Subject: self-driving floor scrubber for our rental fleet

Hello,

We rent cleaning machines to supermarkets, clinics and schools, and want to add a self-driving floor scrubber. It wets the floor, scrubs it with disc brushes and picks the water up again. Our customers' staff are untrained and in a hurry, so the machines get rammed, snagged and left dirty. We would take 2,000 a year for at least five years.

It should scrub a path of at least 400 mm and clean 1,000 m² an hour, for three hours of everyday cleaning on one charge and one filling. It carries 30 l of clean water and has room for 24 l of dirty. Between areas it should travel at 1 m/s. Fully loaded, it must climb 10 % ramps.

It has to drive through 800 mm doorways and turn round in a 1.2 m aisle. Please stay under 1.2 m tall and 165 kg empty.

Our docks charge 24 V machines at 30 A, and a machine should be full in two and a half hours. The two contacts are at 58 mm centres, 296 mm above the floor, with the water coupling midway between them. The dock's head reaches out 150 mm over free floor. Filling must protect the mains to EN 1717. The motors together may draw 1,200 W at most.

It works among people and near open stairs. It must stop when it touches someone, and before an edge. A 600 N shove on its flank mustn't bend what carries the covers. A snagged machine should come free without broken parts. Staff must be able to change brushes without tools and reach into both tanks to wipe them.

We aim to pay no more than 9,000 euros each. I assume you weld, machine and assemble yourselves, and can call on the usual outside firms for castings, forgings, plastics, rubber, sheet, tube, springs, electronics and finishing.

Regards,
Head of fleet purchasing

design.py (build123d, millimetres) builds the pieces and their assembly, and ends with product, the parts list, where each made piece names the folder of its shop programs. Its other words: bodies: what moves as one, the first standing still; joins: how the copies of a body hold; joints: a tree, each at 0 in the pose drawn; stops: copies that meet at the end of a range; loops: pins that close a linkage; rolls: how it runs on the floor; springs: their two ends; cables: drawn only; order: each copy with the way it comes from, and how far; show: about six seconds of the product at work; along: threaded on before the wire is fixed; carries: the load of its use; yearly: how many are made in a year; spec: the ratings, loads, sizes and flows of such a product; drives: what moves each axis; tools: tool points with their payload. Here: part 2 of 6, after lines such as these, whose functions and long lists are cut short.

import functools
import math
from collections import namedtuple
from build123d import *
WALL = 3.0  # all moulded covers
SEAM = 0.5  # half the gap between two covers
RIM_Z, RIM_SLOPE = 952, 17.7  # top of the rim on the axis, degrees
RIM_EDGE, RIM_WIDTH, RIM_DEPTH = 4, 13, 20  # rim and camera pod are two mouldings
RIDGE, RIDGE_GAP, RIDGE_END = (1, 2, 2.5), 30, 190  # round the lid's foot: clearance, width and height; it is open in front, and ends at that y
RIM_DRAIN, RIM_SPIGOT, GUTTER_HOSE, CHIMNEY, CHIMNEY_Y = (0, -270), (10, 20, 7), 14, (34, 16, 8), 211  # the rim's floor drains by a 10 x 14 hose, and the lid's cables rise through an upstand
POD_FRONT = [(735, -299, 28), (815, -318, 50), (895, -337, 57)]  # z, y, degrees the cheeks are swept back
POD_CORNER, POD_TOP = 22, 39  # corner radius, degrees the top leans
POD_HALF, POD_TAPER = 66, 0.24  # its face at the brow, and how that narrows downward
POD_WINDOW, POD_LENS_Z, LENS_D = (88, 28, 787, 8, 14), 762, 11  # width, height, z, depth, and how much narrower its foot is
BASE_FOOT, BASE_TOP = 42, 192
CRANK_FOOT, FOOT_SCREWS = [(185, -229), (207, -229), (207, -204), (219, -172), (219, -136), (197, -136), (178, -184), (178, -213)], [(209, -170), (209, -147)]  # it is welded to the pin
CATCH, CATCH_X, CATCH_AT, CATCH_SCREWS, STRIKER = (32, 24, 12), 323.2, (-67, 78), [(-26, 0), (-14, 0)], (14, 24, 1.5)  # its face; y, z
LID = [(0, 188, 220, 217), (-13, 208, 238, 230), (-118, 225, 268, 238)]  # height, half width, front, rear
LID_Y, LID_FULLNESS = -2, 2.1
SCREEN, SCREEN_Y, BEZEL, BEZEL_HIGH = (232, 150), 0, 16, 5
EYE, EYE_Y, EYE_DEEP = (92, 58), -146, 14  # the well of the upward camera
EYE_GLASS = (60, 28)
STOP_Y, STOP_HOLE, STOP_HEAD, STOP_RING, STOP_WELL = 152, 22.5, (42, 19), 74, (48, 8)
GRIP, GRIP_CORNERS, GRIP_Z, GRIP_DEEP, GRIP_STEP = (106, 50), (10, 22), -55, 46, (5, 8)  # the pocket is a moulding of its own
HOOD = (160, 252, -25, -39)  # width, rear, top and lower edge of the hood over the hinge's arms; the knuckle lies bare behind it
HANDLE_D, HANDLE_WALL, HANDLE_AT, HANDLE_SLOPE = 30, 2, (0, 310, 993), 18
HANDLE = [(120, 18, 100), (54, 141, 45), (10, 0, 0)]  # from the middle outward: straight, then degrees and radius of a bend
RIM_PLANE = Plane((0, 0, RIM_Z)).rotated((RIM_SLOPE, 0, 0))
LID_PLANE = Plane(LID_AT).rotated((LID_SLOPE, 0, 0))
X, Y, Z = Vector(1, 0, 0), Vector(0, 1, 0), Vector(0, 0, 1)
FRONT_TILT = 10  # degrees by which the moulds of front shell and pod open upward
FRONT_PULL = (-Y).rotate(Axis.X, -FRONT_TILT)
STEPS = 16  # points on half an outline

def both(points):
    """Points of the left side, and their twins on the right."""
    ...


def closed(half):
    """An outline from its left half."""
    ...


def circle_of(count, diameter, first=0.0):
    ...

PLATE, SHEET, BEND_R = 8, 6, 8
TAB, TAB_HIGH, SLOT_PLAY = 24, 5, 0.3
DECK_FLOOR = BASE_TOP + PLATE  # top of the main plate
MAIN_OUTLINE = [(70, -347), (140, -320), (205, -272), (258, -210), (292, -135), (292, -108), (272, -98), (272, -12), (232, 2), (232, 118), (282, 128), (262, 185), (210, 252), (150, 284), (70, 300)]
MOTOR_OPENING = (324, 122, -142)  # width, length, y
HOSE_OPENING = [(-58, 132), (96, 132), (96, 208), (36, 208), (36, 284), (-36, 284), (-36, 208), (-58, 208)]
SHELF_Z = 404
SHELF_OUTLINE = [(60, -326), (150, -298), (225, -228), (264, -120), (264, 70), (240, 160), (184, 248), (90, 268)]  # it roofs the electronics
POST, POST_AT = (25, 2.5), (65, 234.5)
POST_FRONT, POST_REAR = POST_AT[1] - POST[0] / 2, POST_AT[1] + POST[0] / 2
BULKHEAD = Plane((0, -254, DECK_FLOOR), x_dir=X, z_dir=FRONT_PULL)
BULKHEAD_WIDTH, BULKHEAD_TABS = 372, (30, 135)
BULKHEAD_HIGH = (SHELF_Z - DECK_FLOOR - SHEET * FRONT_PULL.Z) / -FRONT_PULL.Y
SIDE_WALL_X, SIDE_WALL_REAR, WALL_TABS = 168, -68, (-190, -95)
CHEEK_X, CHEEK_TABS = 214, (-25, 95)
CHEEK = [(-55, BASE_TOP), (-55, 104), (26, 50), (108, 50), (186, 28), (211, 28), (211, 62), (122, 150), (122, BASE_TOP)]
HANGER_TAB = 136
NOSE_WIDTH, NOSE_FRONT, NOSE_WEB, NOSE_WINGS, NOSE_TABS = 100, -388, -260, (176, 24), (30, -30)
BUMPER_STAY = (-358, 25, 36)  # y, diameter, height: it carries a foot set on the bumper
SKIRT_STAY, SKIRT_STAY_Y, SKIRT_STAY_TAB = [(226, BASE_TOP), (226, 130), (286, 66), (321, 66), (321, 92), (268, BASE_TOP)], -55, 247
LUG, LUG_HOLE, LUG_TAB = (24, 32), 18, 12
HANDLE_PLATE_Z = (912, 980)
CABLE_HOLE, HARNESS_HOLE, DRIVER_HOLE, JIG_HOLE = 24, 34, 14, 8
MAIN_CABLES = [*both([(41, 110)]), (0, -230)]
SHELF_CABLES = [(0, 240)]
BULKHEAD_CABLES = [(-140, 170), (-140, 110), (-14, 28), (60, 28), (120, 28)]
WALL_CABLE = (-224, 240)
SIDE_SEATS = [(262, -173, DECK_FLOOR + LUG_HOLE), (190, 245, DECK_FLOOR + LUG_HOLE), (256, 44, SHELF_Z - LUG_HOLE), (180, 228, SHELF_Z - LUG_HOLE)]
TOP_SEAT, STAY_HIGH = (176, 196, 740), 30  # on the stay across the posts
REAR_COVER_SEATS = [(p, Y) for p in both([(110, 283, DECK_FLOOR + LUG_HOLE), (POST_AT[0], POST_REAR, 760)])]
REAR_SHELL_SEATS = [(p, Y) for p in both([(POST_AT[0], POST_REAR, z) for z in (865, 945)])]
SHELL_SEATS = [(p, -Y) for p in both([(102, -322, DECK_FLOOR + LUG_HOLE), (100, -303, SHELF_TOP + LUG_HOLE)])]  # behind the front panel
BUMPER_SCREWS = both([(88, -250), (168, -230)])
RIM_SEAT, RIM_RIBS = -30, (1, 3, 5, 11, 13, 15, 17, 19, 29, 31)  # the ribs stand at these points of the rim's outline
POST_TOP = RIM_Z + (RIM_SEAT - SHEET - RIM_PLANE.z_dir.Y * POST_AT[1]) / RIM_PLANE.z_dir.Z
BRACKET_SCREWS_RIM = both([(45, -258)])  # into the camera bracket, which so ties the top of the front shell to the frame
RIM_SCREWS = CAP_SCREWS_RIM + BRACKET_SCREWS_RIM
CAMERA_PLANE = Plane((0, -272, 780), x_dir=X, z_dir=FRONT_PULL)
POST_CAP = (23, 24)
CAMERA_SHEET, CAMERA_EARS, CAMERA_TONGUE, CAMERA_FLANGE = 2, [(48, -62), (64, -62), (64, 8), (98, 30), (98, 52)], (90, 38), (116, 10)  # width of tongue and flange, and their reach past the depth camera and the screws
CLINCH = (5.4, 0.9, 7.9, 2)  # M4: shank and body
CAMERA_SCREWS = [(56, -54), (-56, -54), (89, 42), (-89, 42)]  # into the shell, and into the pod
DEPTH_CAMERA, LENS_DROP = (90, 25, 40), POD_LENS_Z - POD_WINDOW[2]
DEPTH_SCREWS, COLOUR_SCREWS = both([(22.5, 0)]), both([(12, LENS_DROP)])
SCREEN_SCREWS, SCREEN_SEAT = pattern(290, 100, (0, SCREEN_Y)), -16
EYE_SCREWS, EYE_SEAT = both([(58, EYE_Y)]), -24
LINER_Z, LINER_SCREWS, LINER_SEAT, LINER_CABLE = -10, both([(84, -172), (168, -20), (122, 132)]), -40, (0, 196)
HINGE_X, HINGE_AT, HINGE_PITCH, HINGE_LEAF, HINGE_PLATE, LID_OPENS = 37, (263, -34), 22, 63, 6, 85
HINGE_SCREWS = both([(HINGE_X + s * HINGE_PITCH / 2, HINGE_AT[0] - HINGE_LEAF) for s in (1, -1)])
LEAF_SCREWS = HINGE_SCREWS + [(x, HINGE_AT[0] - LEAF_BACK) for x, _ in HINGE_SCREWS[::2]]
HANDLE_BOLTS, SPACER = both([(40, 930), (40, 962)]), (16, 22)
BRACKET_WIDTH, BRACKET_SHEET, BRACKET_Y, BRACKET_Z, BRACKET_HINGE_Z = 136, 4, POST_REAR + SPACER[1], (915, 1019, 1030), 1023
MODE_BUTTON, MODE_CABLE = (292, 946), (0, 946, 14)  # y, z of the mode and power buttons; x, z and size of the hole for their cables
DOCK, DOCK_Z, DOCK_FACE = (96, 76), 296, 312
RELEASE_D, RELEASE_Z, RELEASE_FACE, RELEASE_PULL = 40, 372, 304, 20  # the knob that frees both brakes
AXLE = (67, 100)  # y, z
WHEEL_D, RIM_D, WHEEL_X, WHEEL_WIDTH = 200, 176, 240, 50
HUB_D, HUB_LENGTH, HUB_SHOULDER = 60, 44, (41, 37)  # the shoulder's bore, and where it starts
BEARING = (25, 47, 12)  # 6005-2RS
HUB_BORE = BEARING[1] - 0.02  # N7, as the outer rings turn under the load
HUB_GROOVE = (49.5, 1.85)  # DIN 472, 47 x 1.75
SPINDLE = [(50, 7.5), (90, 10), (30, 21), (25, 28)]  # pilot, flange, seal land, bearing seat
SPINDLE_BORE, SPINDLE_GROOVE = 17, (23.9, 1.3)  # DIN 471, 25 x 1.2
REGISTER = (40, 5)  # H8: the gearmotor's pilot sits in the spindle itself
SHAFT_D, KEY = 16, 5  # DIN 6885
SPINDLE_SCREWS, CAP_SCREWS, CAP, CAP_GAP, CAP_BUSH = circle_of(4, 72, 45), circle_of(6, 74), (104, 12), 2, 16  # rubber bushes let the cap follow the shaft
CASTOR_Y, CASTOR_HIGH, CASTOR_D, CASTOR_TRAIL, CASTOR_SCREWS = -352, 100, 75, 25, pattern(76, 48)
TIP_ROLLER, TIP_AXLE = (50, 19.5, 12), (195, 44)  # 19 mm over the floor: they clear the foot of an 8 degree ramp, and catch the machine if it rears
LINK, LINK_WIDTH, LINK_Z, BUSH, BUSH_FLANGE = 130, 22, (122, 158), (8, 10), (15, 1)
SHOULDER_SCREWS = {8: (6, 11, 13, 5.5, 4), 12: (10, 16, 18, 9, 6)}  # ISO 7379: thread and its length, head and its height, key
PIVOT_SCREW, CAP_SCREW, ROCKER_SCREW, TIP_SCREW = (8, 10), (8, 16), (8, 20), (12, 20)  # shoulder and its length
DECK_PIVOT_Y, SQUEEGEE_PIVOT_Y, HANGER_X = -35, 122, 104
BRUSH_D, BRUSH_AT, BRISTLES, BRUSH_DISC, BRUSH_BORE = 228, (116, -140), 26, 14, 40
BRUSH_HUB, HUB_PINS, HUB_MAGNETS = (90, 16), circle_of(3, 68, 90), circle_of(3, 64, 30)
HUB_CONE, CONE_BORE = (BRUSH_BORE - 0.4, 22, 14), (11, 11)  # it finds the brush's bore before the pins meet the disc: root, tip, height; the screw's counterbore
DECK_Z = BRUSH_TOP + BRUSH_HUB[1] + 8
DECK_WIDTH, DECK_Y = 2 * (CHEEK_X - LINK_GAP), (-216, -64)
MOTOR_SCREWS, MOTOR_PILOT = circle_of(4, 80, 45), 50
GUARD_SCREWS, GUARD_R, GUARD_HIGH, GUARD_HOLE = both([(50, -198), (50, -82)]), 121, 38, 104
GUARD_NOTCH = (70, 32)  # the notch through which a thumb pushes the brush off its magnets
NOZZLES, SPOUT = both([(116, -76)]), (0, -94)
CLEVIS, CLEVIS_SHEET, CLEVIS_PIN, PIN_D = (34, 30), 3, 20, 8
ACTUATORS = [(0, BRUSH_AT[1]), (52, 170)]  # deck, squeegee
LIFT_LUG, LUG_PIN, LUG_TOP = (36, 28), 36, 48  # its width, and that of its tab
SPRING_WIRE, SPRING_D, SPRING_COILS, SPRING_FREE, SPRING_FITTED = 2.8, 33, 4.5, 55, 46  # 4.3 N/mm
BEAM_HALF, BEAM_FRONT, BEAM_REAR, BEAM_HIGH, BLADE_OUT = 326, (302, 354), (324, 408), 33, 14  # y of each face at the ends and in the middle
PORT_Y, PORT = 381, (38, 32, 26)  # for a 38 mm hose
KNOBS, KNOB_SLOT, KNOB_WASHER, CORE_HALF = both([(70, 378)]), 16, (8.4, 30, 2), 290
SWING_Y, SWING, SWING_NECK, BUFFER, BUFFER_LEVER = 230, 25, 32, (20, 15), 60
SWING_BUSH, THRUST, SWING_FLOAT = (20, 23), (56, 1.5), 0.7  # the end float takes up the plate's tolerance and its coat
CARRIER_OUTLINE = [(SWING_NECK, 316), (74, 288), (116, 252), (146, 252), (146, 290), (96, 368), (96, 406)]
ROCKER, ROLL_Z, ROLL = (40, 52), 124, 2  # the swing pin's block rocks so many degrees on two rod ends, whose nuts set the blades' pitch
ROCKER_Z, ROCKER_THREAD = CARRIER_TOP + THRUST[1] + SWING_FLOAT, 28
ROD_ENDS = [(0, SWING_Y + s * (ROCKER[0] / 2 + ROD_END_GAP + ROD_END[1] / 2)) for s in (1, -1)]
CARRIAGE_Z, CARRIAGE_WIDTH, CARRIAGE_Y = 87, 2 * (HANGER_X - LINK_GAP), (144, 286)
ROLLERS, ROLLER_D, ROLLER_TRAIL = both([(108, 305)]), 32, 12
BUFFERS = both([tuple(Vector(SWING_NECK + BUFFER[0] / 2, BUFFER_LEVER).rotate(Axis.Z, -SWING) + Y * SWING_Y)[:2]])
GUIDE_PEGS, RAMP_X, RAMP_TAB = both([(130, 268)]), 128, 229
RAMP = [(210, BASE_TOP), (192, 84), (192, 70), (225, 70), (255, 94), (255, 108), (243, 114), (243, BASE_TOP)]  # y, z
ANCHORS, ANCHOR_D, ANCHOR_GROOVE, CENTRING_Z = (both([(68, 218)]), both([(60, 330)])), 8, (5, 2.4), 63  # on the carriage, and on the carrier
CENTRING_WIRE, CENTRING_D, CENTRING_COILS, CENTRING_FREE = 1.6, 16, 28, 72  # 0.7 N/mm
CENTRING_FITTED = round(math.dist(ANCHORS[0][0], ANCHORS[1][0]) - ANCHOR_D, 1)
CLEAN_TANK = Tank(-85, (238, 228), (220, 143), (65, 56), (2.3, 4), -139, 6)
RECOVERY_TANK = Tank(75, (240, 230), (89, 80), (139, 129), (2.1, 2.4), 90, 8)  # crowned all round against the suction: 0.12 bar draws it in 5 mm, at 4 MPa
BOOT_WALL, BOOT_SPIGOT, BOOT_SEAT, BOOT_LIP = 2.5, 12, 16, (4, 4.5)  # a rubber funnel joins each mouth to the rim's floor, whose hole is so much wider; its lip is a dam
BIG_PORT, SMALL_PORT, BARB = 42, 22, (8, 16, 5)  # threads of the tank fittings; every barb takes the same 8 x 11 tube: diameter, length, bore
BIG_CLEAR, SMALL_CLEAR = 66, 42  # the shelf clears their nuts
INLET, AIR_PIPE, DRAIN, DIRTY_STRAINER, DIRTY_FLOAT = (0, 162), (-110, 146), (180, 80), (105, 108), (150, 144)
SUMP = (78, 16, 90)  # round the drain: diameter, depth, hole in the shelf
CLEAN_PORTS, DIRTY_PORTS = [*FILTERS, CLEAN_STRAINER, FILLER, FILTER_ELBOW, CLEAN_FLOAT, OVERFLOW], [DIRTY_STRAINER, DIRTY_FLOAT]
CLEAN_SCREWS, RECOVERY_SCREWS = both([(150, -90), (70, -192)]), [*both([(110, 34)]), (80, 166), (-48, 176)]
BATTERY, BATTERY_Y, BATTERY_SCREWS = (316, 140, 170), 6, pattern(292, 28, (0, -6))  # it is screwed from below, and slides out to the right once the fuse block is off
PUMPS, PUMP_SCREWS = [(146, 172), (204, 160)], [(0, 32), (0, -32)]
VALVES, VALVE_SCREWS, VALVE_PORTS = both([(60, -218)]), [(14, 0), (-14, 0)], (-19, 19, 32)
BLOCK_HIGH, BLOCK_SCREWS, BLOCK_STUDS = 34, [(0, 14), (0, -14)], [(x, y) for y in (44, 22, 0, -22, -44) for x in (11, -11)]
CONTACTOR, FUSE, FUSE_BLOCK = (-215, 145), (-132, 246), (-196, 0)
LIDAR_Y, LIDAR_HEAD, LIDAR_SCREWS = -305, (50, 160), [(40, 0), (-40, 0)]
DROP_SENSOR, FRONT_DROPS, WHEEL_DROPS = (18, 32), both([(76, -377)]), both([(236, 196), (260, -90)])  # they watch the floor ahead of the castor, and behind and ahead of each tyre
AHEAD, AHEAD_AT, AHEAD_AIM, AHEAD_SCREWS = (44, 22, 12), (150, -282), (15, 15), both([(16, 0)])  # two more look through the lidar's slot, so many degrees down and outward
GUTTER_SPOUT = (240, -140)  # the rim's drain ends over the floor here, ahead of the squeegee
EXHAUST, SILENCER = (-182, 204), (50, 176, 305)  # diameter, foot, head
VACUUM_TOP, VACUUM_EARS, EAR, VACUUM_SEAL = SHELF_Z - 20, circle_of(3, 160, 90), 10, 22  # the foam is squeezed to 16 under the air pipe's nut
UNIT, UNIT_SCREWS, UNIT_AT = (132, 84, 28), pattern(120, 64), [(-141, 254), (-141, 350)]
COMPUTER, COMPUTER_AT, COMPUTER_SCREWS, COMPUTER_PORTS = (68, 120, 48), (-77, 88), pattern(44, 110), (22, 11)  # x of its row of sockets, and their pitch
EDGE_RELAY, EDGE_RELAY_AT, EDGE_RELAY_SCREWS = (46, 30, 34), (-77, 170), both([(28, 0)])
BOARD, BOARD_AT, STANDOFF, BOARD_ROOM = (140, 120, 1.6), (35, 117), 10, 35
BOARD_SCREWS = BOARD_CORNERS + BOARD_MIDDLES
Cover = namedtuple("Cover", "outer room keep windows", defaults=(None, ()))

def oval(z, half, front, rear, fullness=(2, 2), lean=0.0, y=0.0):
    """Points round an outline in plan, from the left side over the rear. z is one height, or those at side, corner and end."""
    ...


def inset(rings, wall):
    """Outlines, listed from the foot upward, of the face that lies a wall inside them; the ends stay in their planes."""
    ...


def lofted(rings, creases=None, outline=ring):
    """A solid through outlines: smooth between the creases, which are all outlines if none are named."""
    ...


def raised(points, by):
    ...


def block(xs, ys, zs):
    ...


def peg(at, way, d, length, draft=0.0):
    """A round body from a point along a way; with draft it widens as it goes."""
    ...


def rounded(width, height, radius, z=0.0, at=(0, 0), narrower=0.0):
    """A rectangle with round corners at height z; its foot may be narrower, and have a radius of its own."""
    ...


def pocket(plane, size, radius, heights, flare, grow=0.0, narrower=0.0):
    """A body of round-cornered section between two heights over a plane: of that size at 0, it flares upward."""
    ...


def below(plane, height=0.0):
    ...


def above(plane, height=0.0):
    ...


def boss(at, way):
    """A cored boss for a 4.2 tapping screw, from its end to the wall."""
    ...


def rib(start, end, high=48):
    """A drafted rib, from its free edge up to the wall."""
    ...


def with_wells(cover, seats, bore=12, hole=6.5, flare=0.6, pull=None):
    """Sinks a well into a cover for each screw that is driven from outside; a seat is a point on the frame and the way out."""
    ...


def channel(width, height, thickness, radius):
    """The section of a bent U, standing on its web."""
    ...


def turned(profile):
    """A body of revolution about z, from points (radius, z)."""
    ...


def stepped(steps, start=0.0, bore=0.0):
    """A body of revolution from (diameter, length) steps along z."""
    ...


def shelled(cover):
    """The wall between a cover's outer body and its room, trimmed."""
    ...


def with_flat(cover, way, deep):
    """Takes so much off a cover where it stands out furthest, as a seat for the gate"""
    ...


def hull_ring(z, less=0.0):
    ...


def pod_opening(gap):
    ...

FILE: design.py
# ---- Rim, camera pod and lid ----

@functools.cache
def rim_outline():
    """The hull's section under the rim, in the rim's own plane."""
    points = []
    for k in range(2 * STEPS):
        z = RIM_Z
        for _ in range(6):
            p = hull_ring(z)[k]
            z -= RIM_PLANE.to_local_coords(p).Z + RIM_EDGE
        points.append(RIM_PLANE.to_local_coords(p))
    return [Vector(p.X, p.Y, 0) for p in points]


def rim_ring(less, height):
    points = rim_outline()
    return raised(inset([points, raised(points, 1)], less)[0], height)


def rim_rib(k):
    """It leads the shell's top edge into place, and backs it."""
    edge, inner = rim_outline()[k], rim_ring(RIM_WIDTH, 0)[k]
    plane = Plane(edge, x_dir=inner - edge, z_dir=Z)
    rows = [(9, 0.7, 2 - RIM_DEPTH), (WALL + 0.3, 0.95, 0.5 - RIM_EDGE)]
    return plane * Solid.make_loft([Wire.make_polygon([(u, -w, z), (RIM_WIDTH - 1, -w, z), (RIM_WIDTH - 1, w, z), (u, w, z)]) for u, w, z in rows], True)


def rim_ridge():
    """A low ridge round the lid's foot; what is spilt inside it leaves by its gap."""
    upper, lower = ([RIM_PLANE.to_local_coords(LID_PLANE.from_local_coords(p)) for p in oval(*row, (LID_FULLNESS,) * 2, y=LID_Y)] for row in LID[1:])
    foot = [p + (q - p) * ((p.Z + RIM_DEPTH) / (p.Z - q.Z)) for p, q in zip(upper, lower)]
    gap, width, high = RIDGE
    around = lambda more, h: raised(inset([foot, raised(foot, 1)], -more)[0], h)
    ridge = lofted([around(gap + width + 0.3, -1), around(gap + width - 0.3, high)]) - lofted([around(gap - 0.3, -2), around(gap + 0.3, high + 1)])
    return (ridge - [block((-RIDGE_GAP / 2, RIDGE_GAP / 2), (-300, 0), (-50, 0)), block((-300, 300), (RIDGE_END, 300), (-50, 0))]).solids()


@functools.cache
def rim():
    """Its floor is a closed deck over the tanks, which falls to a drain in front."""
    dish = lofted([rim_ring(*r) for r in ((RIM_WIDTH + 1.5, -RIM_DEPTH), (RIM_WIDTH - 0.75, RIM_DEPTH / 2))])
    under = lofted([rim_ring(*r) for r in ((RIM_WIDTH + 1.5 - WALL, -RIM_DEPTH - WALL), (RIM_WIDTH - WALL, 0))])
    chimney, drain, (d, length, bore) = Plane((0, CHIMNEY_Y, -RIM_DEPTH)), Vector(*RIM_DRAIN, -RIM_DEPTH), RIM_SPIGOT
    outer = lofted([rim_ring(*r) for r in ((-3, -70), (0.3, -1.2), (1.5, 0))]) - dish + [pocket(chimney, CHIMNEY, 7, (-1, CHIMNEY[2]), -1, 2.4), *rim_ridge()]
    room = block((-300, 300), (-340, 340), (-90, -RIM_EDGE)) - under - peg(drain - Z * (WALL + length), Z, d, length + 1, 0.6)
    windows = [Solid.extrude(Pos(0, tank.mouth, -RIM_DEPTH - WALL - 1) * mouth(BOOT_SEAT).face(), Z * (WALL + 2)) for tank in (CLEAN_TANK, RECOVERY_TANK)]
    windows += [pocket(chimney, CHIMNEY, 7, (-WALL - 1, CHIMNEY[2] + 1), 1), peg(drain - Z * (WALL + length + 1), Z, bore, WALL + length + 2, 0.6)]
    seats = [Vector(*p, RIM_SEAT) for p in RIM_SCREWS]
    outer -= [peg(at + Z * WALL, Z, 10, 8, 1) for at in seats]
    room -= [peg(at, Z, 15, -RIM_DEPTH - RIM_SEAT - 1, 1) for at in seats] + [rim_rib(k) for k in RIM_RIBS]
    return Cover(outer, room, None, windows + [peg(at - Z, Z, 5.5, WALL + 2) for at in seats])


def make_rim():
    return shelled(rim())


def pod_body(wall):
    def plan(z, front, swept):
        sweep = math.radians(swept)
        corner = Vector(POD_HALF + (z - POD_FRONT[1][0]) * POD_TAPER - wall * math.tan(sweep / 2), front + wall + 3, z)
        tail = corner + Vector(math.cos(sweep), math.sin(sweep), 0) * 190
        flip = lambda p: Vector(-p.X, p.Y, z)
        a, b = corner + Vector(-POD_CORNER / 2, -0.9, 0), corner + (tail - corner).normalized() * POD_CORNER / 2
        nose = Edge.make_three_point_arc(flip(a), Vector(0, front + wall, z), a)
        turn = Edge.make_spline([a, b], [nose.tangent_at(1), tail - corner])
        return Wire([nose, turn, Edge.make_line(b, tail), Edge.make_line(tail, flip(tail)), Edge.make_line(flip(tail), flip(b)), turn.mirror(Plane.YZ)])
    lower = Solid.make_loft([plan(*row) for row in POD_FRONT])
    lean = math.tan(math.radians(POD_TOP + RIM_SLOPE))
    top = lofted([rim_ring(-0.8 + wall * math.hypot(1, lean) + (h + RIM_EDGE) * lean, h) for h in (-60, -RIM_EDGE + 6)])
    top += lofted([rim_ring(-0.8 + wall * math.hypot(1, lean) + (RIM_EDGE - 60) * lean, h) for h in (-220, -60)])
    return lower & (RIM_PLANE * top)


def pod_face():
    (z0, y0, _), (z1, y1, _) = POD_FRONT[:2]
    return Plane((0, y0 + (y1 - y0) * (POD_WINDOW[2] - z0) / (z1 - z0), POD_WINDOW[2]), x_dir=X, z_dir=(0, z0 - z1, y1 - y0))


@functools.cache
def brow_plane():
    """A small flat for the gate blunts the point of the pod's brow"""
    tip = max((edge.position_at(t / 8) for edge in pod_body(0).edges() for t in range(9)), key=FRONT_PULL.dot)
    return Plane(tip - FRONT_PULL * 0.9, x_dir=X, z_dir=FRONT_PULL)


@functools.cache
def camera_pod():
    floor = pod_face().offset(-POD_WINDOW[3])
    size = (POD_WINDOW[0] - 14, POD_WINDOW[1] - 8)
    outer = pod_body(0) - pocket(floor, size, 3, (0, 14), 27, 0, POD_WINDOW[4]) - above(brow_plane())
    room = pod_body(WALL) - pocket(floor, size, 3, (-WALL, 14), 27, WALL * 1.1, POD_WINDOW[4])
    room -= [boss(CAMERA_PLANE.from_local_coords((*p, 0)), FRONT_PULL) for p in CAMERA_SCREWS[2:]]
    window = pocket(Plane(floor.offset(-WALL / 2).origin, x_dir=X, z_dir=FRONT_PULL), (size[0] - 8, size[1] - 6), 3, (-8, 7), 1, 0, POD_WINDOW[4] * 0.7)
    return Cover(outer, room, pod_opening(-SEAM / 2), [above(RIM_PLANE, -RIM_EDGE), window, peg(lens_plane().offset(-WALL / 2).origin - FRONT_PULL * 7, FRONT_PULL, LENS_D + 0.7, 14, 1)])


def lens_plane():
    return pod_face().shift_origin(pod_face().from_local_coords((0, LENS_DROP, 0)))


def tongue_plane():
    """Where both cameras stand, square to the pod's face: they look 13 degrees down."""
    return pod_face().offset(-POD_WINDOW[3] - WALL - 0.3 - DEPTH_CAMERA[2])


def make_camera_pod():
    return shelled(camera_pod())


@functools.cache
def lid_body(wall):
    rings = [oval(h, half, front, rear, (LID_FULLNESS,) * 2, y=LID_Y) for h, half, front, rear in LID[::-1]]
    if wall:
        rings = inset(rings, wall)
        rings[-1] = [p + (q - p) * (wall / (p.Z - q.Z)) for p, q in zip(rings[-1], rings[-2])]
    return lofted(rings)


def in_lid(shape):
    return shape.moved(LID_PLANE.location.inverse())


GRIP_PLANE = Plane((0, LID_Y - LID[1][2] - 11, GRIP_Z), x_dir=X, z_dir=-Y)


@functools.cache
def lid():
    screen, eye = Plane((0, SCREEN_Y, 0)), Plane((0, EYE_Y, 0))
    def bezel(less):
        size = [s + 2 * (BEZEL - less * 0.4) for s in SCREEN]
        return Solid.make_loft([rounded(size[0] + 14, size[1] + 14, 17, -2 - less, (0, SCREEN_Y)), rounded(*size, 10, BEZEL_HIGH - less, (0, SCREEN_Y))], True)
    def hood(less):
        return pocket(Plane((0, HOOD[1] - 45, HOOD[2] - less), z_dir=-Z, x_dir=X), (HOOD[0], 90), 22, (0, 90 + less), 1.5, -less)
    bosses = [boss((*p, h), Z) for points, h in ((SCREEN_SCREWS, SCREEN_SEAT), (LINER_SCREWS, LINER_SEAT), (LEAF_SCREWS, HINGE_AT[1] - 1), (EYE_SCREWS, EYE_SEAT)) for p in points]
    seat, y = HINGE_AT[1] - 0.6, HINGE_SCREWS[0][1]
    ribs = [rib((-130, y, seat), (130, y, seat)), *(rib((x, LEAF_SCREWS[-1][1], seat), (x, HOOD[1], seat)) for x, _ in HINGE_SCREWS[::2])]  # they carry the hinge
    bosses += [web - [peg((*p, seat - 1), Z, 6, 52) for p in LEAF_SCREWS] for web in ribs]
    outer = lid_body(0) + bezel(0) + hood(0) - pocket(eye, EYE, 28, (-EYE_DEEP, 2), 25) - peg((0, STOP_Y, -STOP_WELL[1]), Z, STOP_WELL[0], 12, 3)
    room = lid_body(WALL) + bezel(WALL) + hood(WALL) - pocket(eye, EYE, 28, (-EYE_DEEP - WALL, 2), 25, WALL * 1.1) - bosses
    room -= peg((0, STOP_Y, -STOP_WELL[1] - WALL), Z, STOP_WELL[0] + 2 * WALL, 12, 3)
    keep = block((-300, 300), (-300, 300), (-200, 30)) - in_lid(below(RIM_PLANE, -RIM_DEPTH)) - pocket(Plane((0, HOOD[1] + 6, HOOD[3]), x_dir=X, z_dir=-Z), (HOOD[0] + 10, 100), 1, (0, 170), 1.5)
    keep -= [block((x - 24, x + 24), (HOOD[1] - 44, 300), (-200, HINGE_AT[1] - 0.8)) for x in (HINGE_X, -HINGE_X)]
    windows = [pocket(screen, SCREEN, 2, (-8, 10), 3), pocket(eye, EYE_GLASS, 11, (-EYE_DEEP - 6, -EYE_DEEP + 2), 1), peg((0, STOP_Y, -16), Z, STOP_HOLE, 12), pocket(GRIP_PLANE, GRIP, GRIP_CORNERS, (-30, 20), 1)]
    return Cover(outer, room, keep, windows)


def make_lid():
    return shelled(lid())


@functools.cache
def lid_grip():
    """The pocket by which the lid is lifted; it is set into the lid's front."""
    def body(less):
        step, floor = GRIP_STEP[1] - GRIP_DEEP + less, less - GRIP_DEEP
        return pocket(GRIP_PLANE, GRIP, GRIP_CORNERS, (step, 30 + less), 1, -0.1 - less) + pocket(GRIP_PLANE, GRIP, GRIP_CORNERS, (floor, step + 1), 1, -GRIP_STEP[0] - less)
    return Cover(body(0), body(2), lid_body(-0.6))


def make_lid_grip():
    return shelled(lid_grip())


@functools.cache
def lid_liner():
    """The lid's inner skin."""
    slab = Cover(in_lid(above(RIM_PLANE, LINER_Z)), in_lid(above(RIM_PLANE, LINER_Z + WALL)), lid_body(WALL + 1), [pocket(Plane((*LINER_CABLE, -60)), (34, 16), 7, (-20, 20), 0)])
    return with_flat(with_wells(slab, [((*p, LINER_SEAT), -Z) for p in LINER_SCREWS], 10, 4.5), -Z, 0.5)


def make_lid_liner():
    return shelled(lid_liner())


def handle_path():
    """Half the centre line of the handle's tube, from the middle outward, in its own plane."""
    at, way, edges = Vector(0, 0, 0), X, []
    for length, angle, radius in HANDLE:
        edges.append(Edge.make_line(at, at + way * length))
        at += way * length
        if angle:
            centre = at + way.cross(Z) * radius
            spots = [centre + (at - centre).rotate(Axis.Z, -angle * k / 2) for k in range(3)]
            edges.append(Edge.make_three_point_arc(*spots))
            at, way = spots[-1], way.rotate(Axis.Z, -angle)
    return edges


def make_handle():
    half = handle_path()
    middle = Edge.make_line(-half[0].position_at(1), half[0].position_at(1))
    path = Wire([middle, *half[1:], *(e.mirror(Plane.YZ) for e in half[1:])])
    with BuildPart() as part:
        with BuildSketch(Plane(path.position_at(0), z_dir=path.tangent_at(0))):
            Circle(HANDLE_D / 2)
            Circle(HANDLE_D / 2 - HANDLE_WALL, mode=Mode.SUBTRACT)
        sweep(path=path)
    return part.part


# ---- Frame ----

def holes(points, d, at=(0, 0)):
    """Round holes for a sketch to lose."""
    return [Face(Wire.make_circle(d / 2, Plane((at[0] + p[0], at[1] + p[1], 0)))) for p in points]


def unit_holes(units, points, d):
    return [face for at in units for face in holes(points, d, at)]


def slots(points, width, length):
    """Slots for tabs of that section, for a sketch to lose."""
    return [Face(Wire.make_rect(width + SLOT_PLAY, length + SLOT_PLAY, Plane((*p[:2], 0)))) for p in points]


def tabs(points, width=TAB, turn=0.0):
    """Tabs for a sketch to gain; each stands on its edge at a point."""
    return [Pos(*p) * Rot(0, 0, turn) * Face(Wire.make_rect(width, 2 * TAB_HIGH)) for p in points]


SIDE_COVER_SEATS = [(p, X if p[0] > 0 else -X) for p in both(SIDE_SEATS)]
LUG_SEATS = SIDE_COVER_SEATS + [seat for seat in REAR_COVER_SEATS if seat[0][1] != POST_REAR] + SHELL_SEATS
WALL_SLOTS = both([(SIDE_WALL_X + SHEET / 2, y) for y in WALL_TABS])
AHEAD_PLACES = [Pos(x, y) * Rot(0, 0, math.copysign(AHEAD_AIM[1], x)) for x, y in both([AHEAD_AT])]
UNDER_SCREWS = [(at[0] + x, at[1] + y) for units, points in ((PUMPS, PUMP_SCREWS), (VALVES + [CONTACTOR, FUSE], VALVE_SCREWS), ([FUSE_BLOCK], BLOCK_SCREWS)) for at in units for x, y in points]


def on_shelf(at):
    return abs(at[2] - SHELF_Z) < 2 * LUG_HOLE


def lug_slots(shelf):
    seats = [(Vector(at) - way * SHEET / 2, way) for at, way in LUG_SEATS if on_shelf(at) == shelf]
    return [slots([tuple(at)], *((SHEET, LUG_TAB) if way.X else (LUG_TAB, SHEET)))[0] for at, way in seats]


def post_holes():
    return [Face(rounded(POST[0] + 0.4, POST[0] + 0.4, 2, at=p)) for p in both([POST_AT])]

def make_main_plate():
    with BuildPart() as part:
        with BuildSketch() as outline:
            Polygon(*closed(MAIN_OUTLINE), align=None)
            Polygon(*HOSE_OPENING, align=None, mode=Mode.SUBTRACT)
            with Locations((0, MOTOR_OPENING[2])):
                Rectangle(*MOTOR_OPENING[:2], mode=Mode.SUBTRACT)
            fillet(outline.vertices(), 10)
            add(slots(both([*((CHEEK_X + PLATE / 2, y) for y in CHEEK_TABS), (HANGER_X + PLATE / 2, HANGER_TAB)]), PLATE, TAB) + slots([(x, NOSE_WEB - PLATE / 2) for x in NOSE_TABS], TAB, PLATE), mode=Mode.SUBTRACT)
            add(slots(WALL_SLOTS + both([(RAMP_X + SHEET / 2, RAMP_TAB)]), SHEET, TAB) + slots(both([(SKIRT_STAY_TAB, SKIRT_STAY_Y - SHEET / 2)]), TAB, SHEET) + lug_slots(False) + post_holes(), mode=Mode.SUBTRACT)
            add(holes([(0, LIDAR_Y)], LIDAR_HEAD[0] + 4) + holes([EXHAUST], SILENCER[0] + 2) + holes(MAIN_CABLES, CABLE_HOLE), mode=Mode.SUBTRACT)
            add(holes(VACUUM_EARS[:2], DRIVER_HOLE, AIR_PIPE) + holes(RECOVERY_SCREWS[:2], DRIVER_HOLE), mode=Mode.SUBTRACT)  # a driver reaches up through these and the openings
            add(holes(BUMPER_SCREWS, 5) + holes(LIDAR_SCREWS, 4, (0, LIDAR_Y)) + holes(WHEEL_DROPS, 8) + holes(both(FOOT_SCREWS), 9) + holes([GUTTER_SPOUT], 12), mode=Mode.SUBTRACT)
            add([place * face for place in AHEAD_PLACES for face in holes(AHEAD_SCREWS, 4.5) + holes([(0, 0)], 9)], mode=Mode.SUBTRACT)
            add(holes(UNDER_SCREWS, 5.5) + holes(BATTERY_SCREWS, 6.6, (0, BATTERY_Y)), mode=Mode.SUBTRACT)
        extrude(amount=PLATE)
    return part.part


def make_shelf():
    with BuildPart() as part:
        with BuildSketch() as outline:
            Polygon(*closed(SHELF_OUTLINE), align=None)
            fillet(outline.vertices(), 20)
            add(slots(WALL_SLOTS, SHEET, TAB) + lug_slots(True) + post_holes() + holes(ACTUATORS, JIG_HOLE), mode=Mode.SUBTRACT)
            add(holes([INLET, AIR_PIPE], BIG_CLEAR) + holes([DRAIN], SUMP[2]) + holes(CLEAN_PORTS + DIRTY_PORTS, SMALL_CLEAR), mode=Mode.SUBTRACT)
            add(holes(SHELF_CABLES, HARNESS_HOLE) + holes(VACUUM_EARS, 5, AIR_PIPE) + holes(CLEAN_SCREWS + RECOVERY_SCREWS, 6.6), mode=Mode.SUBTRACT)
        extrude(amount=SHEET)
    return part.part


def make_bulkhead():
    with BuildPart() as part:
        with BuildSketch():
            Rectangle(BULKHEAD_WIDTH, BULKHEAD_HIGH, align=(Align.CENTER, Align.MIN))
            add(slots(both([(SIDE_WALL_X + SHEET / 2, y) for y in BULKHEAD_TABS]), SHEET, TAB) + holes(BULKHEAD_CABLES, HARNESS_HOLE), mode=Mode.SUBTRACT)
            add(holes(COMPUTER_SCREWS, 4, COMPUTER_AT) + holes(EDGE_RELAY_SCREWS, 4, EDGE_RELAY_AT) + holes(BOARD_SCREWS, 3, BOARD_AT), mode=Mode.SUBTRACT)
        extrude(amount=SHEET)
    return part.part


def make_side_wall():
    """Drawn in y and z; its tabs place the bulkhead and the shelf."""
    foot = BULKHEAD.origin.Y
    head = foot + (SHELF_Z - DECK_FLOOR) * math.tan(math.radians(FRONT_TILT))
    with BuildPart() as part:
        with BuildSketch():
            Polygon((foot, DECK_FLOOR), (SIDE_WALL_REAR, DECK_FLOOR), (SIDE_WALL_REAR, SHELF_Z), (head, SHELF_Z), align=None)
            add(tabs([(y, z) for y in WALL_TABS for z in (DECK_FLOOR, SHELF_Z)]) + tabs([tuple(BULKHEAD.from_local_coords((0, up, 0)))[1:] for up in BULKHEAD_TABS], turn=90 - FRONT_TILT))
            add(unit_holes(UNIT_AT, UNIT_SCREWS, 4) + holes([WALL_CABLE], CABLE_HOLE), mode=Mode.SUBTRACT)
        extrude(amount=SHEET)
    return part.part


def make_cheek():
    """Drawn in y and z. The gearmotor's shaft comes up through the slot, and the tail carries a tip roller."""
    with BuildPart() as part:
        with BuildSketch() as outline:
            Polygon(*CHEEK, align=None)
            fillet(outline.vertices().group_by(Axis.X)[-1], 10)
            add(tabs([(y, BASE_TOP) for y in CHEEK_TABS]))
            with Locations(AXLE):
                Circle(SPINDLE[0][0] / 2 + 0.15, mode=Mode.SUBTRACT)
                Rectangle(SHAFT_D + 6, 80, align=(Align.CENTER, Align.MAX), mode=Mode.SUBTRACT)
            add(holes(SPINDLE_SCREWS, 6.6, AXLE) + holes([(DECK_PIVOT_Y, z) for z in LINK_Z], 6) + holes([TIP_AXLE], SHOULDER_SCREWS[TIP_SCREW[0]][0]), mode=Mode.SUBTRACT)
        extrude(amount=PLATE)
    return part.part


def make_hanger():
    """Carries two of the squeegee's links; drawn in y and z."""
    y = SQUEEGEE_PIVOT_Y
    with BuildPart() as part:
        with BuildSketch() as outline:
            Polygon((y - 16, BASE_TOP), (y - 16, LINK_Z[0] - 14), (y + 16, LINK_Z[0] - 14), (y + 44, BASE_TOP), align=None)
            fillet(outline.vertices().group_by(Axis.Y)[0], 10)
            add(tabs([(HANGER_TAB, BASE_TOP)]))
            add(holes([(y, z) for z in LINK_Z], 6), mode=Mode.SUBTRACT)
        extrude(amount=PLATE)
    return part.part


def make_centring_ramp():
    """Drawn in y and z. Its slope leads a peg of the rising squeegee home, and its foot keeps a swung one off the side cover."""
    with BuildPart() as part:
        with BuildSketch() as outline:
            Polygon(*RAMP, align=None)
            fillet([v for v in outline.vertices() if v.Y < BASE_TOP], 4)
            add(tabs([(RAMP_TAB, BASE_TOP)]))
        extrude(amount=SHEET)
    return part.part


def make_castor_nose():
    """Its wings carry the front drop sensors."""
    high = BASE_TOP - CASTOR_HIGH
    with BuildPart() as part:
        with BuildSketch(Plane.YZ):
            with Locations((NOSE_WEB - 200, CASTOR_HIGH)):
                add(channel(400, high, PLATE, 1.25 * PLATE))
        extrude(amount=NOSE_WIDTH / 2, both=True)
        split(bisect_by=Plane((0, NOSE_FRONT, 0), z_dir=Y))
        with BuildSketch(Plane.XZ.offset(-NOSE_WEB)):
            add(tabs([(x, BASE_TOP) for x in NOSE_TABS]))
        extrude(amount=PLATE)
        with BuildSketch(Plane.XY.offset(CASTOR_HIGH)):
            with Locations((0, NOSE_FRONT + NOSE_WINGS[1] / 2)):
                RectangleRounded(*NOSE_WINGS, 8)
        extrude(amount=PLATE)
        with BuildSketch(Plane.XY.offset(CASTOR_HIGH)):
            add(holes(CASTOR_SCREWS, 6, (0, CASTOR_Y)) + holes([(0, BUMPER_STAY[0]), *FRONT_DROPS], 8))
        extrude(amount=PLATE, mode=Mode.SUBTRACT)
    return part.part


def make_post():
    """Square tube along z, flush with the main plate's underside; its top is cut to the rim's slope."""
    high = POST_TOP - BASE_TOP
    with BuildPart() as part:
        with BuildSketch():
            RectangleRounded(POST[0], POST[0], 4)
            RectangleRounded(POST[0] - 2 * POST[1], POST[0] - 2 * POST[1], 4 - POST[1], mode=Mode.SUBTRACT)
        extrude(amount=high + POST[0])
        split(bisect_by=Plane((0, 0, high), z_dir=RIM_PLANE.z_dir), keep=Keep.BOTTOM)
        add([sunk_hole((0, POST[0] / 2, z - BASE_TOP), -Y, 5) for z in POST_HOLES] + [peg((0, 0, TOP_SEAT[2] - BASE_TOP), -Y, JIG_HOLE, POST[0])], mode=Mode.SUBTRACT)
    return part.part


POST_HOLES = sorted({at[2] for at, _ in REAR_COVER_SEATS + REAR_SHELL_SEATS if at[1] == POST_REAR} | {DOCK_Z, RELEASE_Z})


def make_post_cap():
    """The rim is screwed to it."""
    with BuildPart() as part:
        with BuildSketch():
            RectangleRounded(*POST_CAP, 4)
            Circle(2, mode=Mode.SUBTRACT)
        extrude(amount=SHEET)
    return part.part


def make_cover_stay():
    """Its ears hold the tops of the side covers; its back lies on z = 0, and two pins place it on the posts for welding."""
    x, reach = TOP_SEAT[0], POST_FRONT - TOP_SEAT[1]
    with BuildPart() as part:
        with BuildSketch(Plane.XZ):
            add(channel(2 * x, reach + 12, SHEET, BEND_R))
        extrude(amount=STAY_HIGH / 2, both=True)
        fillet(part.edges().filter_by(Axis.X).group_by(Axis.Z)[-1], 8)
        add([peg((-x, 0, reach), X, 5, 2 * x), *(peg((s * POST_AT[0], 0, 0), Z, JIG_HOLE, SHEET) for s in (1, -1))], mode=Mode.SUBTRACT)
    return part.part


def make_handle_plate():
    """Drawn in x and z."""
    with BuildPart() as part:
        with BuildSketch():
            with Locations((0, sum(HANDLE_PLATE_Z) / 2)):
                Rectangle(2 * POST_AT[0] - POST[0], HANDLE_PLATE_Z[1] - HANDLE_PLATE_Z[0])
            add(holes(HANDLE_BOLTS, 8) + holes([MODE_CABLE], CABLE_HOLE), mode=Mode.SUBTRACT)
        extrude(amount=PLATE)
    return part.part


def make_cover_lug():
    """Its hole is at the origin, and the cover bears on z = 0."""
    with BuildPart() as part:
        with BuildSketch() as outline:
            with Locations((0, -LUG_HOLE)):
                Rectangle(*LUG, align=(Align.CENTER, Align.MIN))
            fillet(outline.vertices().group_by(Axis.Y)[-1], 8)
            add(tabs([(0, -LUG_HOLE)], LUG_TAB))
            Circle(2.5, mode=Mode.SUBTRACT)
        extrude(amount=-SHEET)
    return part.part


def make_clevis():
    """Takes the eye of an actuator; a pin through its back places it on the shelf for welding."""
    top = CLEVIS_PIN + 12
    with BuildPart() as part:
        with BuildSketch(Plane.XZ):
            add(channel(CLEVIS[0], top, CLEVIS_SHEET, CLEVIS_SHEET))
        extrude(amount=CLEVIS[1] / 2, both=True)
        fillet(part.edges().filter_by(Axis.X).group_by(Axis.Z)[-1], 8)
        add([peg((-CLEVIS[0], 0, CLEVIS_PIN), X, PIN_D + 0.1, 2 * CLEVIS[0]), peg((0, 0, 0), Z, JIG_HOLE, CLEVIS_SHEET)], mode=Mode.SUBTRACT)
    return part.part


def make_lift_lug():
    """Two of them take an actuator's lower pin, whose hole is the origin."""
    with BuildPart() as part:
        with BuildSketch() as outline:
            with Locations((0, -LUG_PIN)):
                Rectangle(LIFT_LUG[0], LUG_TOP, align=(Align.CENTER, Align.MIN))
            fillet(outline.vertices().group_by(Axis.Y)[-1], 5)
            add(tabs([(0, -LUG_PIN)], LIFT_LUG[1]))
            Circle((PIN_D + 0.3) / 2, mode=Mode.SUBTRACT)
        extrude(amount=CLEVIS_SHEET)
    return part.part


def make_skirt_stay():
    """Backs a door against knocks, and carries its catch; drawn in x and z."""
    with BuildPart() as part:
        with BuildSketch() as outline:
            Polygon(*SKIRT_STAY, align=None)
            fillet(outline.vertices().group_by(Axis.X)[-1], 5)
            add(tabs([(SKIRT_STAY_TAB, BASE_TOP)]))
            add(holes(CATCH_SCREWS, 4, (CATCH_X, CATCH_AT[1])), mode=Mode.SUBTRACT)
        extrude(amount=SHEET)
    return part.part


def coil(d, wire, length):
    with BuildPart() as part:
        with BuildSketch():
            Circle(d / 2)
            Circle(d / 2 - wire, mode=Mode.SUBTRACT)
        extrude(amount=length)
    return part.part


def make_brush_spring():
    return coil(SPRING_D, SPRING_WIRE, SPRING_FITTED)


def make_centring_spring():
    return coil(CENTRING_D, CENTRING_WIRE, CENTRING_FITTED)


def make_handle_bracket():
    """A channel whose flanges cradle the tube, and back the web up to the hinge."""
    low, shoulder, top = BRACKET_Z
    y, z = HANDLE_AT[1:]
    with BuildPart() as part:
        with BuildSketch(Plane.XY.offset(low)):
            with Locations((0, BRACKET_Y)):
                add(channel(BRACKET_WIDTH, y - BRACKET_Y, BRACKET_SHEET, BRACKET_SHEET))
        extrude(amount=top - low)
        with BuildSketch(Plane.YZ) as side:
            Polygon((BRACKET_Y - 1, low), (BRACKET_Y + 24, low), (y, low + 24), (y, z + 12), (BRACKET_Y + 10, shoulder), (BRACKET_Y - 1, shoulder), align=None)
            fillet([v for v in side.vertices() if v.X > BRACKET_Y and v.Y < z], 12)
            add(holes([(y, z)], HANDLE_D), mode=Mode.SUBTRACT)
        extrude(amount=BRACKET_WIDTH, both=True, mode=Mode.INTERSECT)
        with BuildSketch(Plane.XZ.offset(-BRACKET_Y)):
            with Locations((0, top)):
                RectangleRounded(BRACKET_WIDTH - 18, top - z, 5, align=(Align.CENTER, Align.MAX))
        extrude(amount=-BRACKET_SHEET)
        add([peg((x, BRACKET_Y, z), Y, d, BRACKET_SHEET) for x, z, d in (*((*p, 9) for p in HANDLE_BOLTS), MODE_CABLE)], mode=Mode.SUBTRACT)
        add([peg((x, BRACKET_Y, BRACKET_HINGE_Z), Y, 5.5, BRACKET_SHEET) for x, _ in HINGE_SCREWS], mode=Mode.SUBTRACT)
        add(peg((-BRACKET_WIDTH / 2, *MODE_BUTTON), X, 12.3, BRACKET_WIDTH), mode=Mode.SUBTRACT)
    return part.part


def bracket_leg(plane, way, width, end):
    """A leg of the camera bracket: it leaves the web along a way, is bent backward into a plane, and ends at that y of the plane. Gives it and its root."""
    plane = Plane(CAMERA_PLANE.location.inverse() * plane.location)
    angle, radius = plane.z_dir.get_angle(Z), 2 * CAMERA_SHEET
    root = Y * (plane.origin.dot(plane.z_dir) / plane.z_dir.Y) - way * radius * math.tan(math.radians(angle / 2))
    section = Face(Wire.make_rect(width, CAMERA_SHEET, Plane(root - Z * CAMERA_SHEET / 2, x_dir=X, z_dir=way)))
    axis = Axis(root - Z * radius, Z.cross(way))
    bent = section.rotate(axis, angle)
    return [Solid.revolve(section, angle, axis), Solid.extrude(bent, plane.y_dir * (end - plane.to_local_coords(bent.center()).Y))], root.Y


def make_camera_bracket():
    """Both cameras stand on its tongue; its flange is screwed to the rim."""
    seat = RIM_PLANE.offset(RIM_SEAT)
    tongue, low = bracket_leg(tongue_plane(), -Y, CAMERA_TONGUE[0], -CAMERA_TONGUE[1])
    flange, top = bracket_leg(seat, Y, CAMERA_FLANGE[0], BRACKET_SCREWS_RIM[0][1] + CAMERA_FLANGE[1])
    half = [(CAMERA_TONGUE[0] / 2, low), (CAMERA_EARS[0][0], low), *CAMERA_EARS, (CAMERA_FLANGE[0] / 2, CAMERA_EARS[-1][1]), (CAMERA_FLANGE[0] / 2, top)]
    with BuildPart() as part:
        with BuildSketch() as outline:
            Polygon(*closed(half), align=None)
            fillet([v for v in outline.vertices() if abs(v.X) > CAMERA_FLANGE[0] / 2 + 1 or v.Y < 0], 6)
            add(holes(CAMERA_SCREWS, 4.5), mode=Mode.SUBTRACT)
        extrude(amount=-CAMERA_SHEET)
        add(tongue + flange)
        for plane, points, d in ((tongue_plane(), DEPTH_SCREWS + COLOUR_SCREWS, 4.5), (seat, BRACKET_SCREWS_RIM, CLINCH[0]), (seat, [RIM_DRAIN], GUTTER_HOSE + 2)):
            add([CAMERA_PLANE.location.inverse() * plane.location * peg((*p, 1), -Z, d, CAMERA_SHEET + 2) for p in points], mode=Mode.SUBTRACT)
    return part.part


# ---- Wheels: the hub runs on a fixed hollow spindle, and the gearmotor's shaft drives it through a cap; z points outward ----

SPINDLE_SEAT = sum(length for _, length in SPINDLE[1:3])  # where the bearings start
HUB_SEAT = HUB_SHOULDER[1] - 2 * BEARING[2]
WEB, CAP_BOSS = 6.5, (12, 10)


def spindle_profile():
    """Radius and z, from the pilot's end over the outside."""
    (pilot, a), (flange, b), (land, _), (seat, c) = SPINDLE
    pilot, end = pilot - 0.1, SPINDLE_SEAT + c
    return [(pilot / 2 - 0.5, -a), (pilot / 2, 0.5 - a), (pilot / 2, 0), (flange / 2, 0), (flange / 2, b), (land / 2, b), (land / 2, SPINDLE_SEAT - 1.5), (land / 2 - 0.6, SPINDLE_SEAT),
            (seat / 2, SPINDLE_SEAT), (seat / 2, end - 0.5), (seat / 2 - 0.5, end)]


def register_profile():
    r, start = REGISTER[0] / 2, -SPINDLE[0][1]
    return [(r + 0.5, start), (r, start + 0.5), (r, start + REGISTER[1])]


def make_spindle():
    outside = spindle_profile()
    with BuildPart() as part:
        add(turned([(SPINDLE_BORE / 2, outside[0][1]), *outside, (SPINDLE_BORE / 2, outside[-1][1])]))
        add(stepped([(BEARING[0] + 2, SPINDLE_GROOVE[1])], SPINDLE_SEAT + 2 * BEARING[2], SPINDLE_GROOVE[0]), mode=Mode.SUBTRACT)
        add(turned([(0, outside[0][1]), *register_profile(), (0, register_profile()[-1][1])]), mode=Mode.SUBTRACT)
        with BuildSketch():
            add(holes(SPINDLE_SCREWS, 6.6))
        extrude(amount=SPINDLE[1][1], mode=Mode.SUBTRACT)
    return part.part


@functools.cache
def wheel_casting():
    """Die-cast, open toward the machine; the bore and the holes for the cap are cored small."""
    lean = math.tan(math.radians(1.2))
    r, hub, top, ring = RIM_D / 2, HUB_D / 2, HUB_LENGTH, CAP[0] / 2
    outer = turned([(0, -40), (r + 20 * lean, -40), (r + 20 * lean, 0), (r, 0), (r - WHEEL_WIDTH * lean, WHEEL_WIDTH), (r - 5.5, WHEEL_WIDTH), (r - 6, top), (0, top)])
    room = turned([(0, -41), (r + 30, -41), (r + 30, 0), (r - 3.8, 0), (r - 3.8 - (top - 4.5) * lean * 1.3, top - 4.5), (ring + 2, top - 4.5), (ring, top - WEB), (hub + 0.2, top - WEB), (hub - 0.8, 0), (0, 0)])
    ribs = [Rot(0, 0, 30 + 60 * k) * Solid.make_loft([Wire.make_polygon([(hub - 2, -w, z), (r - 3, -w, z), (r - 3, w, z), (hub - 2, w, z)]) for w, z in ((1.2, 16), (1.9, top - 1))]) for k in range(6)]
    core = turned([(0, -1), (BEARING[1] / 2 - 0.5, -1), (BEARING[1] / 2 - 1.4, HUB_SHOULDER[1] - 0.6), (HUB_SHOULDER[0] / 2 - 0.5, HUB_SHOULDER[1] - 0.6), (HUB_SHOULDER[0] / 2 - 0.8, top + 1), (0, top + 1)])
    bosses = [peg((*p, top - CAP_BOSS[1]), Z, CAP_BOSS[0], CAP_BOSS[1] - 1, 2) for p in CAP_SCREWS]
    return Cover(outer, room - ribs - bosses + core + [peg((*p, top - CAP_BOSS[1] - 1), Z, 4.6, CAP_BOSS[1] + 2, -1.5) for p in CAP_SCREWS])


def make_wheel():
    r = HUB_BORE / 2
    with BuildPart() as part:
        add(shelled(wheel_casting()))
        add(turned([(0, 0), (r + 0.5, 0), (r, 1), (r, HUB_SHOULDER[1]), (HUB_SHOULDER[0] / 2, HUB_SHOULDER[1]), (HUB_SHOULDER[0] / 2, HUB_LENGTH), (0, HUB_LENGTH)]), mode=Mode.SUBTRACT)
        add(stepped([HUB_GROOVE], HUB_SEAT - HUB_GROOVE[1]), mode=Mode.SUBTRACT)
        with BuildSketch(Plane.XY.offset(HUB_LENGTH)):
            add(holes(CAP_SCREWS, SHOULDER_SCREWS[CAP_SCREW[0]][0]))
        extrude(amount=-CAP_BOSS[1], mode=Mode.SUBTRACT)
    return part.part


def make_tyre():
    r, lean = RIM_D / 2, math.tan(math.radians(1.2))
    with BuildPart() as part:
        with BuildSketch(Plane.XZ) as section:
            Polygon((r, 0), (WHEEL_D / 2, 0), (WHEEL_D / 2, WHEEL_WIDTH), (r - WHEEL_WIDTH * lean, WHEEL_WIDTH), align=None)
            fillet(section.vertices().group_by(Axis.X)[-1], 7)
        revolve(axis=Axis.Z)
    return part.part


KEYWAY, SET_SCREW_SEAT, SET_SCREW_Z = SHAFT_D / 2 + 2.3, SHAFT_D / 2 + 10, 8


def make_drive_cap():
    with BuildPart() as part:
        with BuildSketch():
            Circle(CAP[0] / 2)
            Circle(SHAFT_D / 2, mode=Mode.SUBTRACT)
            Rectangle(KEYWAY, KEY, align=(Align.MIN, Align.CENTER), mode=Mode.SUBTRACT)
            add(holes(CAP_SCREWS, CAP_BUSH), mode=Mode.SUBTRACT)
        extrude(amount=CAP[1])
        add([peg((0, 0, SET_SCREW_Z), Y, 5, CAP[0]), peg((0, SET_SCREW_SEAT, SET_SCREW_Z), Y, 5.5, CAP[0])], mode=Mode.SUBTRACT)
    return part.part


# ---- Brush deck ----

def make_link():
    with BuildPart() as part:
        with BuildSketch():
            SlotCenterToCenter(LINK, LINK_WIDTH)
            add(holes([(LINK / 2, 0), (-LINK / 2, 0)], BUSH[1]), mode=Mode.SUBTRACT)
        extrude(amount=PLATE)
    return part.part


def lift_ears(width, y, z):
    """A strip of plate whose ends are bent up to take the links at y; its underside lies at z."""
    top = LINK_Z[1] + LINK_WIDTH / 2
    with BuildPart() as part:
        with BuildSketch(Plane.XZ.offset(-y)):
            with Locations((0, z)):
                add(channel(width, top - z, SHEET, BEND_R))
        extrude(amount=18, both=True)
        fillet(part.edges().filter_by(Axis.X).group_by(Axis.Z)[-1], 10)
        add([peg((-width, y, h), X, 6, 2 * width) for h in LINK_Z], mode=Mode.SUBTRACT)
    return part.part


def make_deck():
    with BuildPart() as part:
        with BuildSketch(Plane.XY.offset(DECK_Z)):
            with Locations((0, sum(DECK_Y) / 2)):
                RectangleRounded(DECK_WIDTH - 2 * (SHEET + BEND_R) - 4, DECK_Y[1] - DECK_Y[0], 24)
        extrude(amount=SHEET)
        add(lift_ears(DECK_WIDTH, DECK_PIVOT_Y - LINK, DECK_Z))
        with BuildSketch(Plane.XY.offset(DECK_Z)):
            add(holes(both([BRUSH_AT]), MOTOR_PILOT + 0.3) + unit_holes(both([BRUSH_AT]), MOTOR_SCREWS, 6.6) + holes(GUARD_SCREWS, 5) + holes(NOZZLES, 10))
            add(slots(ACTUATORS[:1], CLEVIS[0], LIFT_LUG[1]) + holes([SPOUT], SMALL_PORT + 0.5))
        extrude(amount=SHEET, mode=Mode.SUBTRACT)
    return part.part


@functools.cache
def splash_guard():
    def body(less):
        cones = [peg((*at, DECK_Z - less), -Z, 2 * (GUARD_R - less) - 1.6, GUARD_HIGH + 30 + less, 1.2) for at in both([BRUSH_AT])]
        bridge = pocket(Plane((0, BRUSH_AT[1], DECK_Z - less), x_dir=X, z_dir=-Z), (2 * BRUSH_AT[0], 170), 4, (0, GUARD_HIGH + 30 + less), 1.2, -less)
        return bridge + cones
    windows = [peg((*p, DECK_Z - 6), Z, d, 8) for points, d in ((both([BRUSH_AT]), GUARD_HOLE), (GUARD_SCREWS, 6.6), (NOZZLES, 14), ([SPOUT], SMALL_CLEAR)) for p in points]
    notches = [pocket(Plane((s * (BRUSH_AT[0] + GUARD_R), BRUSH_AT[1], DECK_Z - GUARD_HIGH + GUARD_NOTCH[1]), x_dir=Y, z_dir=-Z), (GUARD_NOTCH[0], 30), 1, (0, GUARD_HIGH), 5) for s in (1, -1)]
    return Cover(body(0), body(WALL), block((-300, 300), (-300, 50), (DECK_Z - GUARD_HIGH, 200)) - notches, windows)


def make_splash_guard():
    return shelled(splash_guard())


MAGNET, DRIVE_PIN, PIN_SEAT = (15, 5), (8, 20), 10


def make_brush_hub():
    with BuildPart() as part:
        Cylinder(BRUSH_HUB[0] / 2, BRUSH_HUB[1], align=(Align.CENTER, Align.CENTER, Align.MIN))
        chamfer(part.edges().filter_by(GeomType.CIRCLE), 0.5)
        with BuildSketch():
            Circle(SHAFT_D / 2)
            Rectangle(KEYWAY, KEY, align=(Align.MIN, Align.CENTER))
            add(holes(HUB_PINS, DRIVE_PIN[0]))
        extrude(amount=BRUSH_HUB[1], mode=Mode.SUBTRACT)
        with BuildSketch():
            add(holes(HUB_MAGNETS, MAGNET[0] + 0.1))
        extrude(amount=MAGNET[1], mode=Mode.SUBTRACT)
    return part.part


def hub_cone_profile():
    """Radius and z, from its tip to its face under the hub."""
    root, tip, high = HUB_CONE
    return [(tip / 2, -high), (root / 2, -3), (root / 2, 0)]


def make_hub_cone():
    with BuildPart() as part:
        add(turned([(3.3, 0), (3.3, CONE_BORE[1] - HUB_CONE[2]), (CONE_BORE[0] / 2, CONE_BORE[1] - HUB_CONE[2]), (CONE_BORE[0] / 2, -HUB_CONE[2]), *hub_cone_profile()]))
    return part.part


# ---- Squeegee ----

def make_carriage():
    """The sides of its middle window end the rocker's roll."""
    roll = math.radians(ROLL)
    half = ROCKER[0] / 2 / math.cos(roll) + (ROLL_Z - CARRIAGE_Z) * math.tan(roll)
    with BuildPart() as part:
        with BuildSketch(Plane.XY.offset(CARRIAGE_Z)) as outline:
            with Locations((0, sum(CARRIAGE_Y) / 2)):
                Rectangle(CARRIAGE_WIDTH - 2 * (SHEET + BEND_R) - 4, CARRIAGE_Y[1] - CARRIAGE_Y[0])
            fillet(outline.vertices(), 4)
        extrude(amount=SHEET)
        add(lift_ears(CARRIAGE_WIDTH, SQUEEGEE_PIVOT_Y + LINK, CARRIAGE_Z))
        with BuildSketch(Plane.XY.offset(CARRIAGE_Z)):
            with Locations((0, SWING_Y)):
                Rectangle(2 * half, ROCKER[0] + 4)
            add(slots(ACTUATORS[1:], CLEVIS[0], LIFT_LUG[1]) + holes(BUFFERS + ROD_ENDS, 8.4) + holes(ANCHORS[0], 6))
        extrude(amount=SHEET, mode=Mode.SUBTRACT)
    return part.part


def make_rocker():
    """The swing pin is screwed into its underside, which is z = 0."""
    size, high = ROCKER
    with BuildPart() as part:
        Box(size, size, high, align=(Align.CENTER, Align.CENTER, Align.MIN))
        add([peg((0, 0, 0), Z, 12, ROCKER_THREAD), peg((0, 0, 0), Z, 10.2, high), peg((0, -size, ROLL_Z - ROCKER_Z), Y, 6, 2 * size)], mode=Mode.SUBTRACT)
    return part.part

def make_carrier():
    """Its slots are open behind: the squeegee slides in once its knobs are slack, and pulls out if it snags."""
    with BuildPart() as part:
        with BuildSketch() as outline:
            Polygon(*closed([(SWING_NECK, SWING_Y - SWING_NECK), *CARRIER_OUTLINE]), align=None)
            fillet(outline.vertices().group_by(Axis.Y)[0], SWING_NECK - 2)
            fillet([v for v in outline.vertices() if v.Y > SWING_Y + 20], 8)
            for (x, y), width in (*((p, KNOB_SLOT) for p in KNOBS), ((0, PORT_Y), PORT[0] + 4)):
                add(SlotCenterToCenter(100, width, rotation=90, mode=Mode.PRIVATE).moved(Pos(x, y + 50)), mode=Mode.SUBTRACT)
            fillet(outline.vertices().group_by(Axis.Y)[-1].filter_by(lambda v: abs(v.X) < KNOBS[0][0] + KNOB_SLOT / 2 + 1), 1.5)
            add(holes([(0, SWING_Y)], SWING_BUSH[1]) + holes(ROLLERS + GUIDE_PEGS, 9) + holes(ANCHORS[1], 6), mode=Mode.SUBTRACT)
        extrude(amount=SHEET)
    return part.part


SWING_PIN_STEP = SHEET + 2 * THRUST[1] + SWING_FLOAT
SWING_HEAD, SWING_RELIEF, SPANNER_HOLE, SPANNER_HOLES = 5, (9.4, 3), 5, circle_of(2, 36)


def swing_pin_profile():
    """Head, journal and an M12 thread, still without its relief."""
    head, journal, step, end = THRUST[0] / 2, SWING_BUSH[0] / 2 - 0.03, SWING_PIN_STEP, SWING_PIN_STEP + 24
    return [(head - 0.5, -SWING_HEAD), (head, 0.5 - SWING_HEAD), (head, 0), (journal, 0), (journal, step - 0.4), (journal - 0.4, step), (6, step), (6, end - 1.2), (4.8, end)]


def make_swing_pin():
    outside = swing_pin_profile()
    with BuildPart() as part:
        add(turned([(0, outside[0][1]), *outside, (0, outside[-1][1])]))
        add(stepped([(14, SWING_RELIEF[1])], SWING_PIN_STEP, SWING_RELIEF[0]), mode=Mode.SUBTRACT)
        add([peg((*p, 0), -Z, SPANNER_HOLE, SWING_HEAD) for p in SPANNER_HOLES], mode=Mode.SUBTRACT)
    return part.part


def beam_arc(face):
    """Radius and centre (y) of the beam's front or rear face."""
    rise = face[1] - face[0]
    radius = (BEAM_HALF**2 + rise**2) / (2 * rise)
    return radius, face[1] - radius
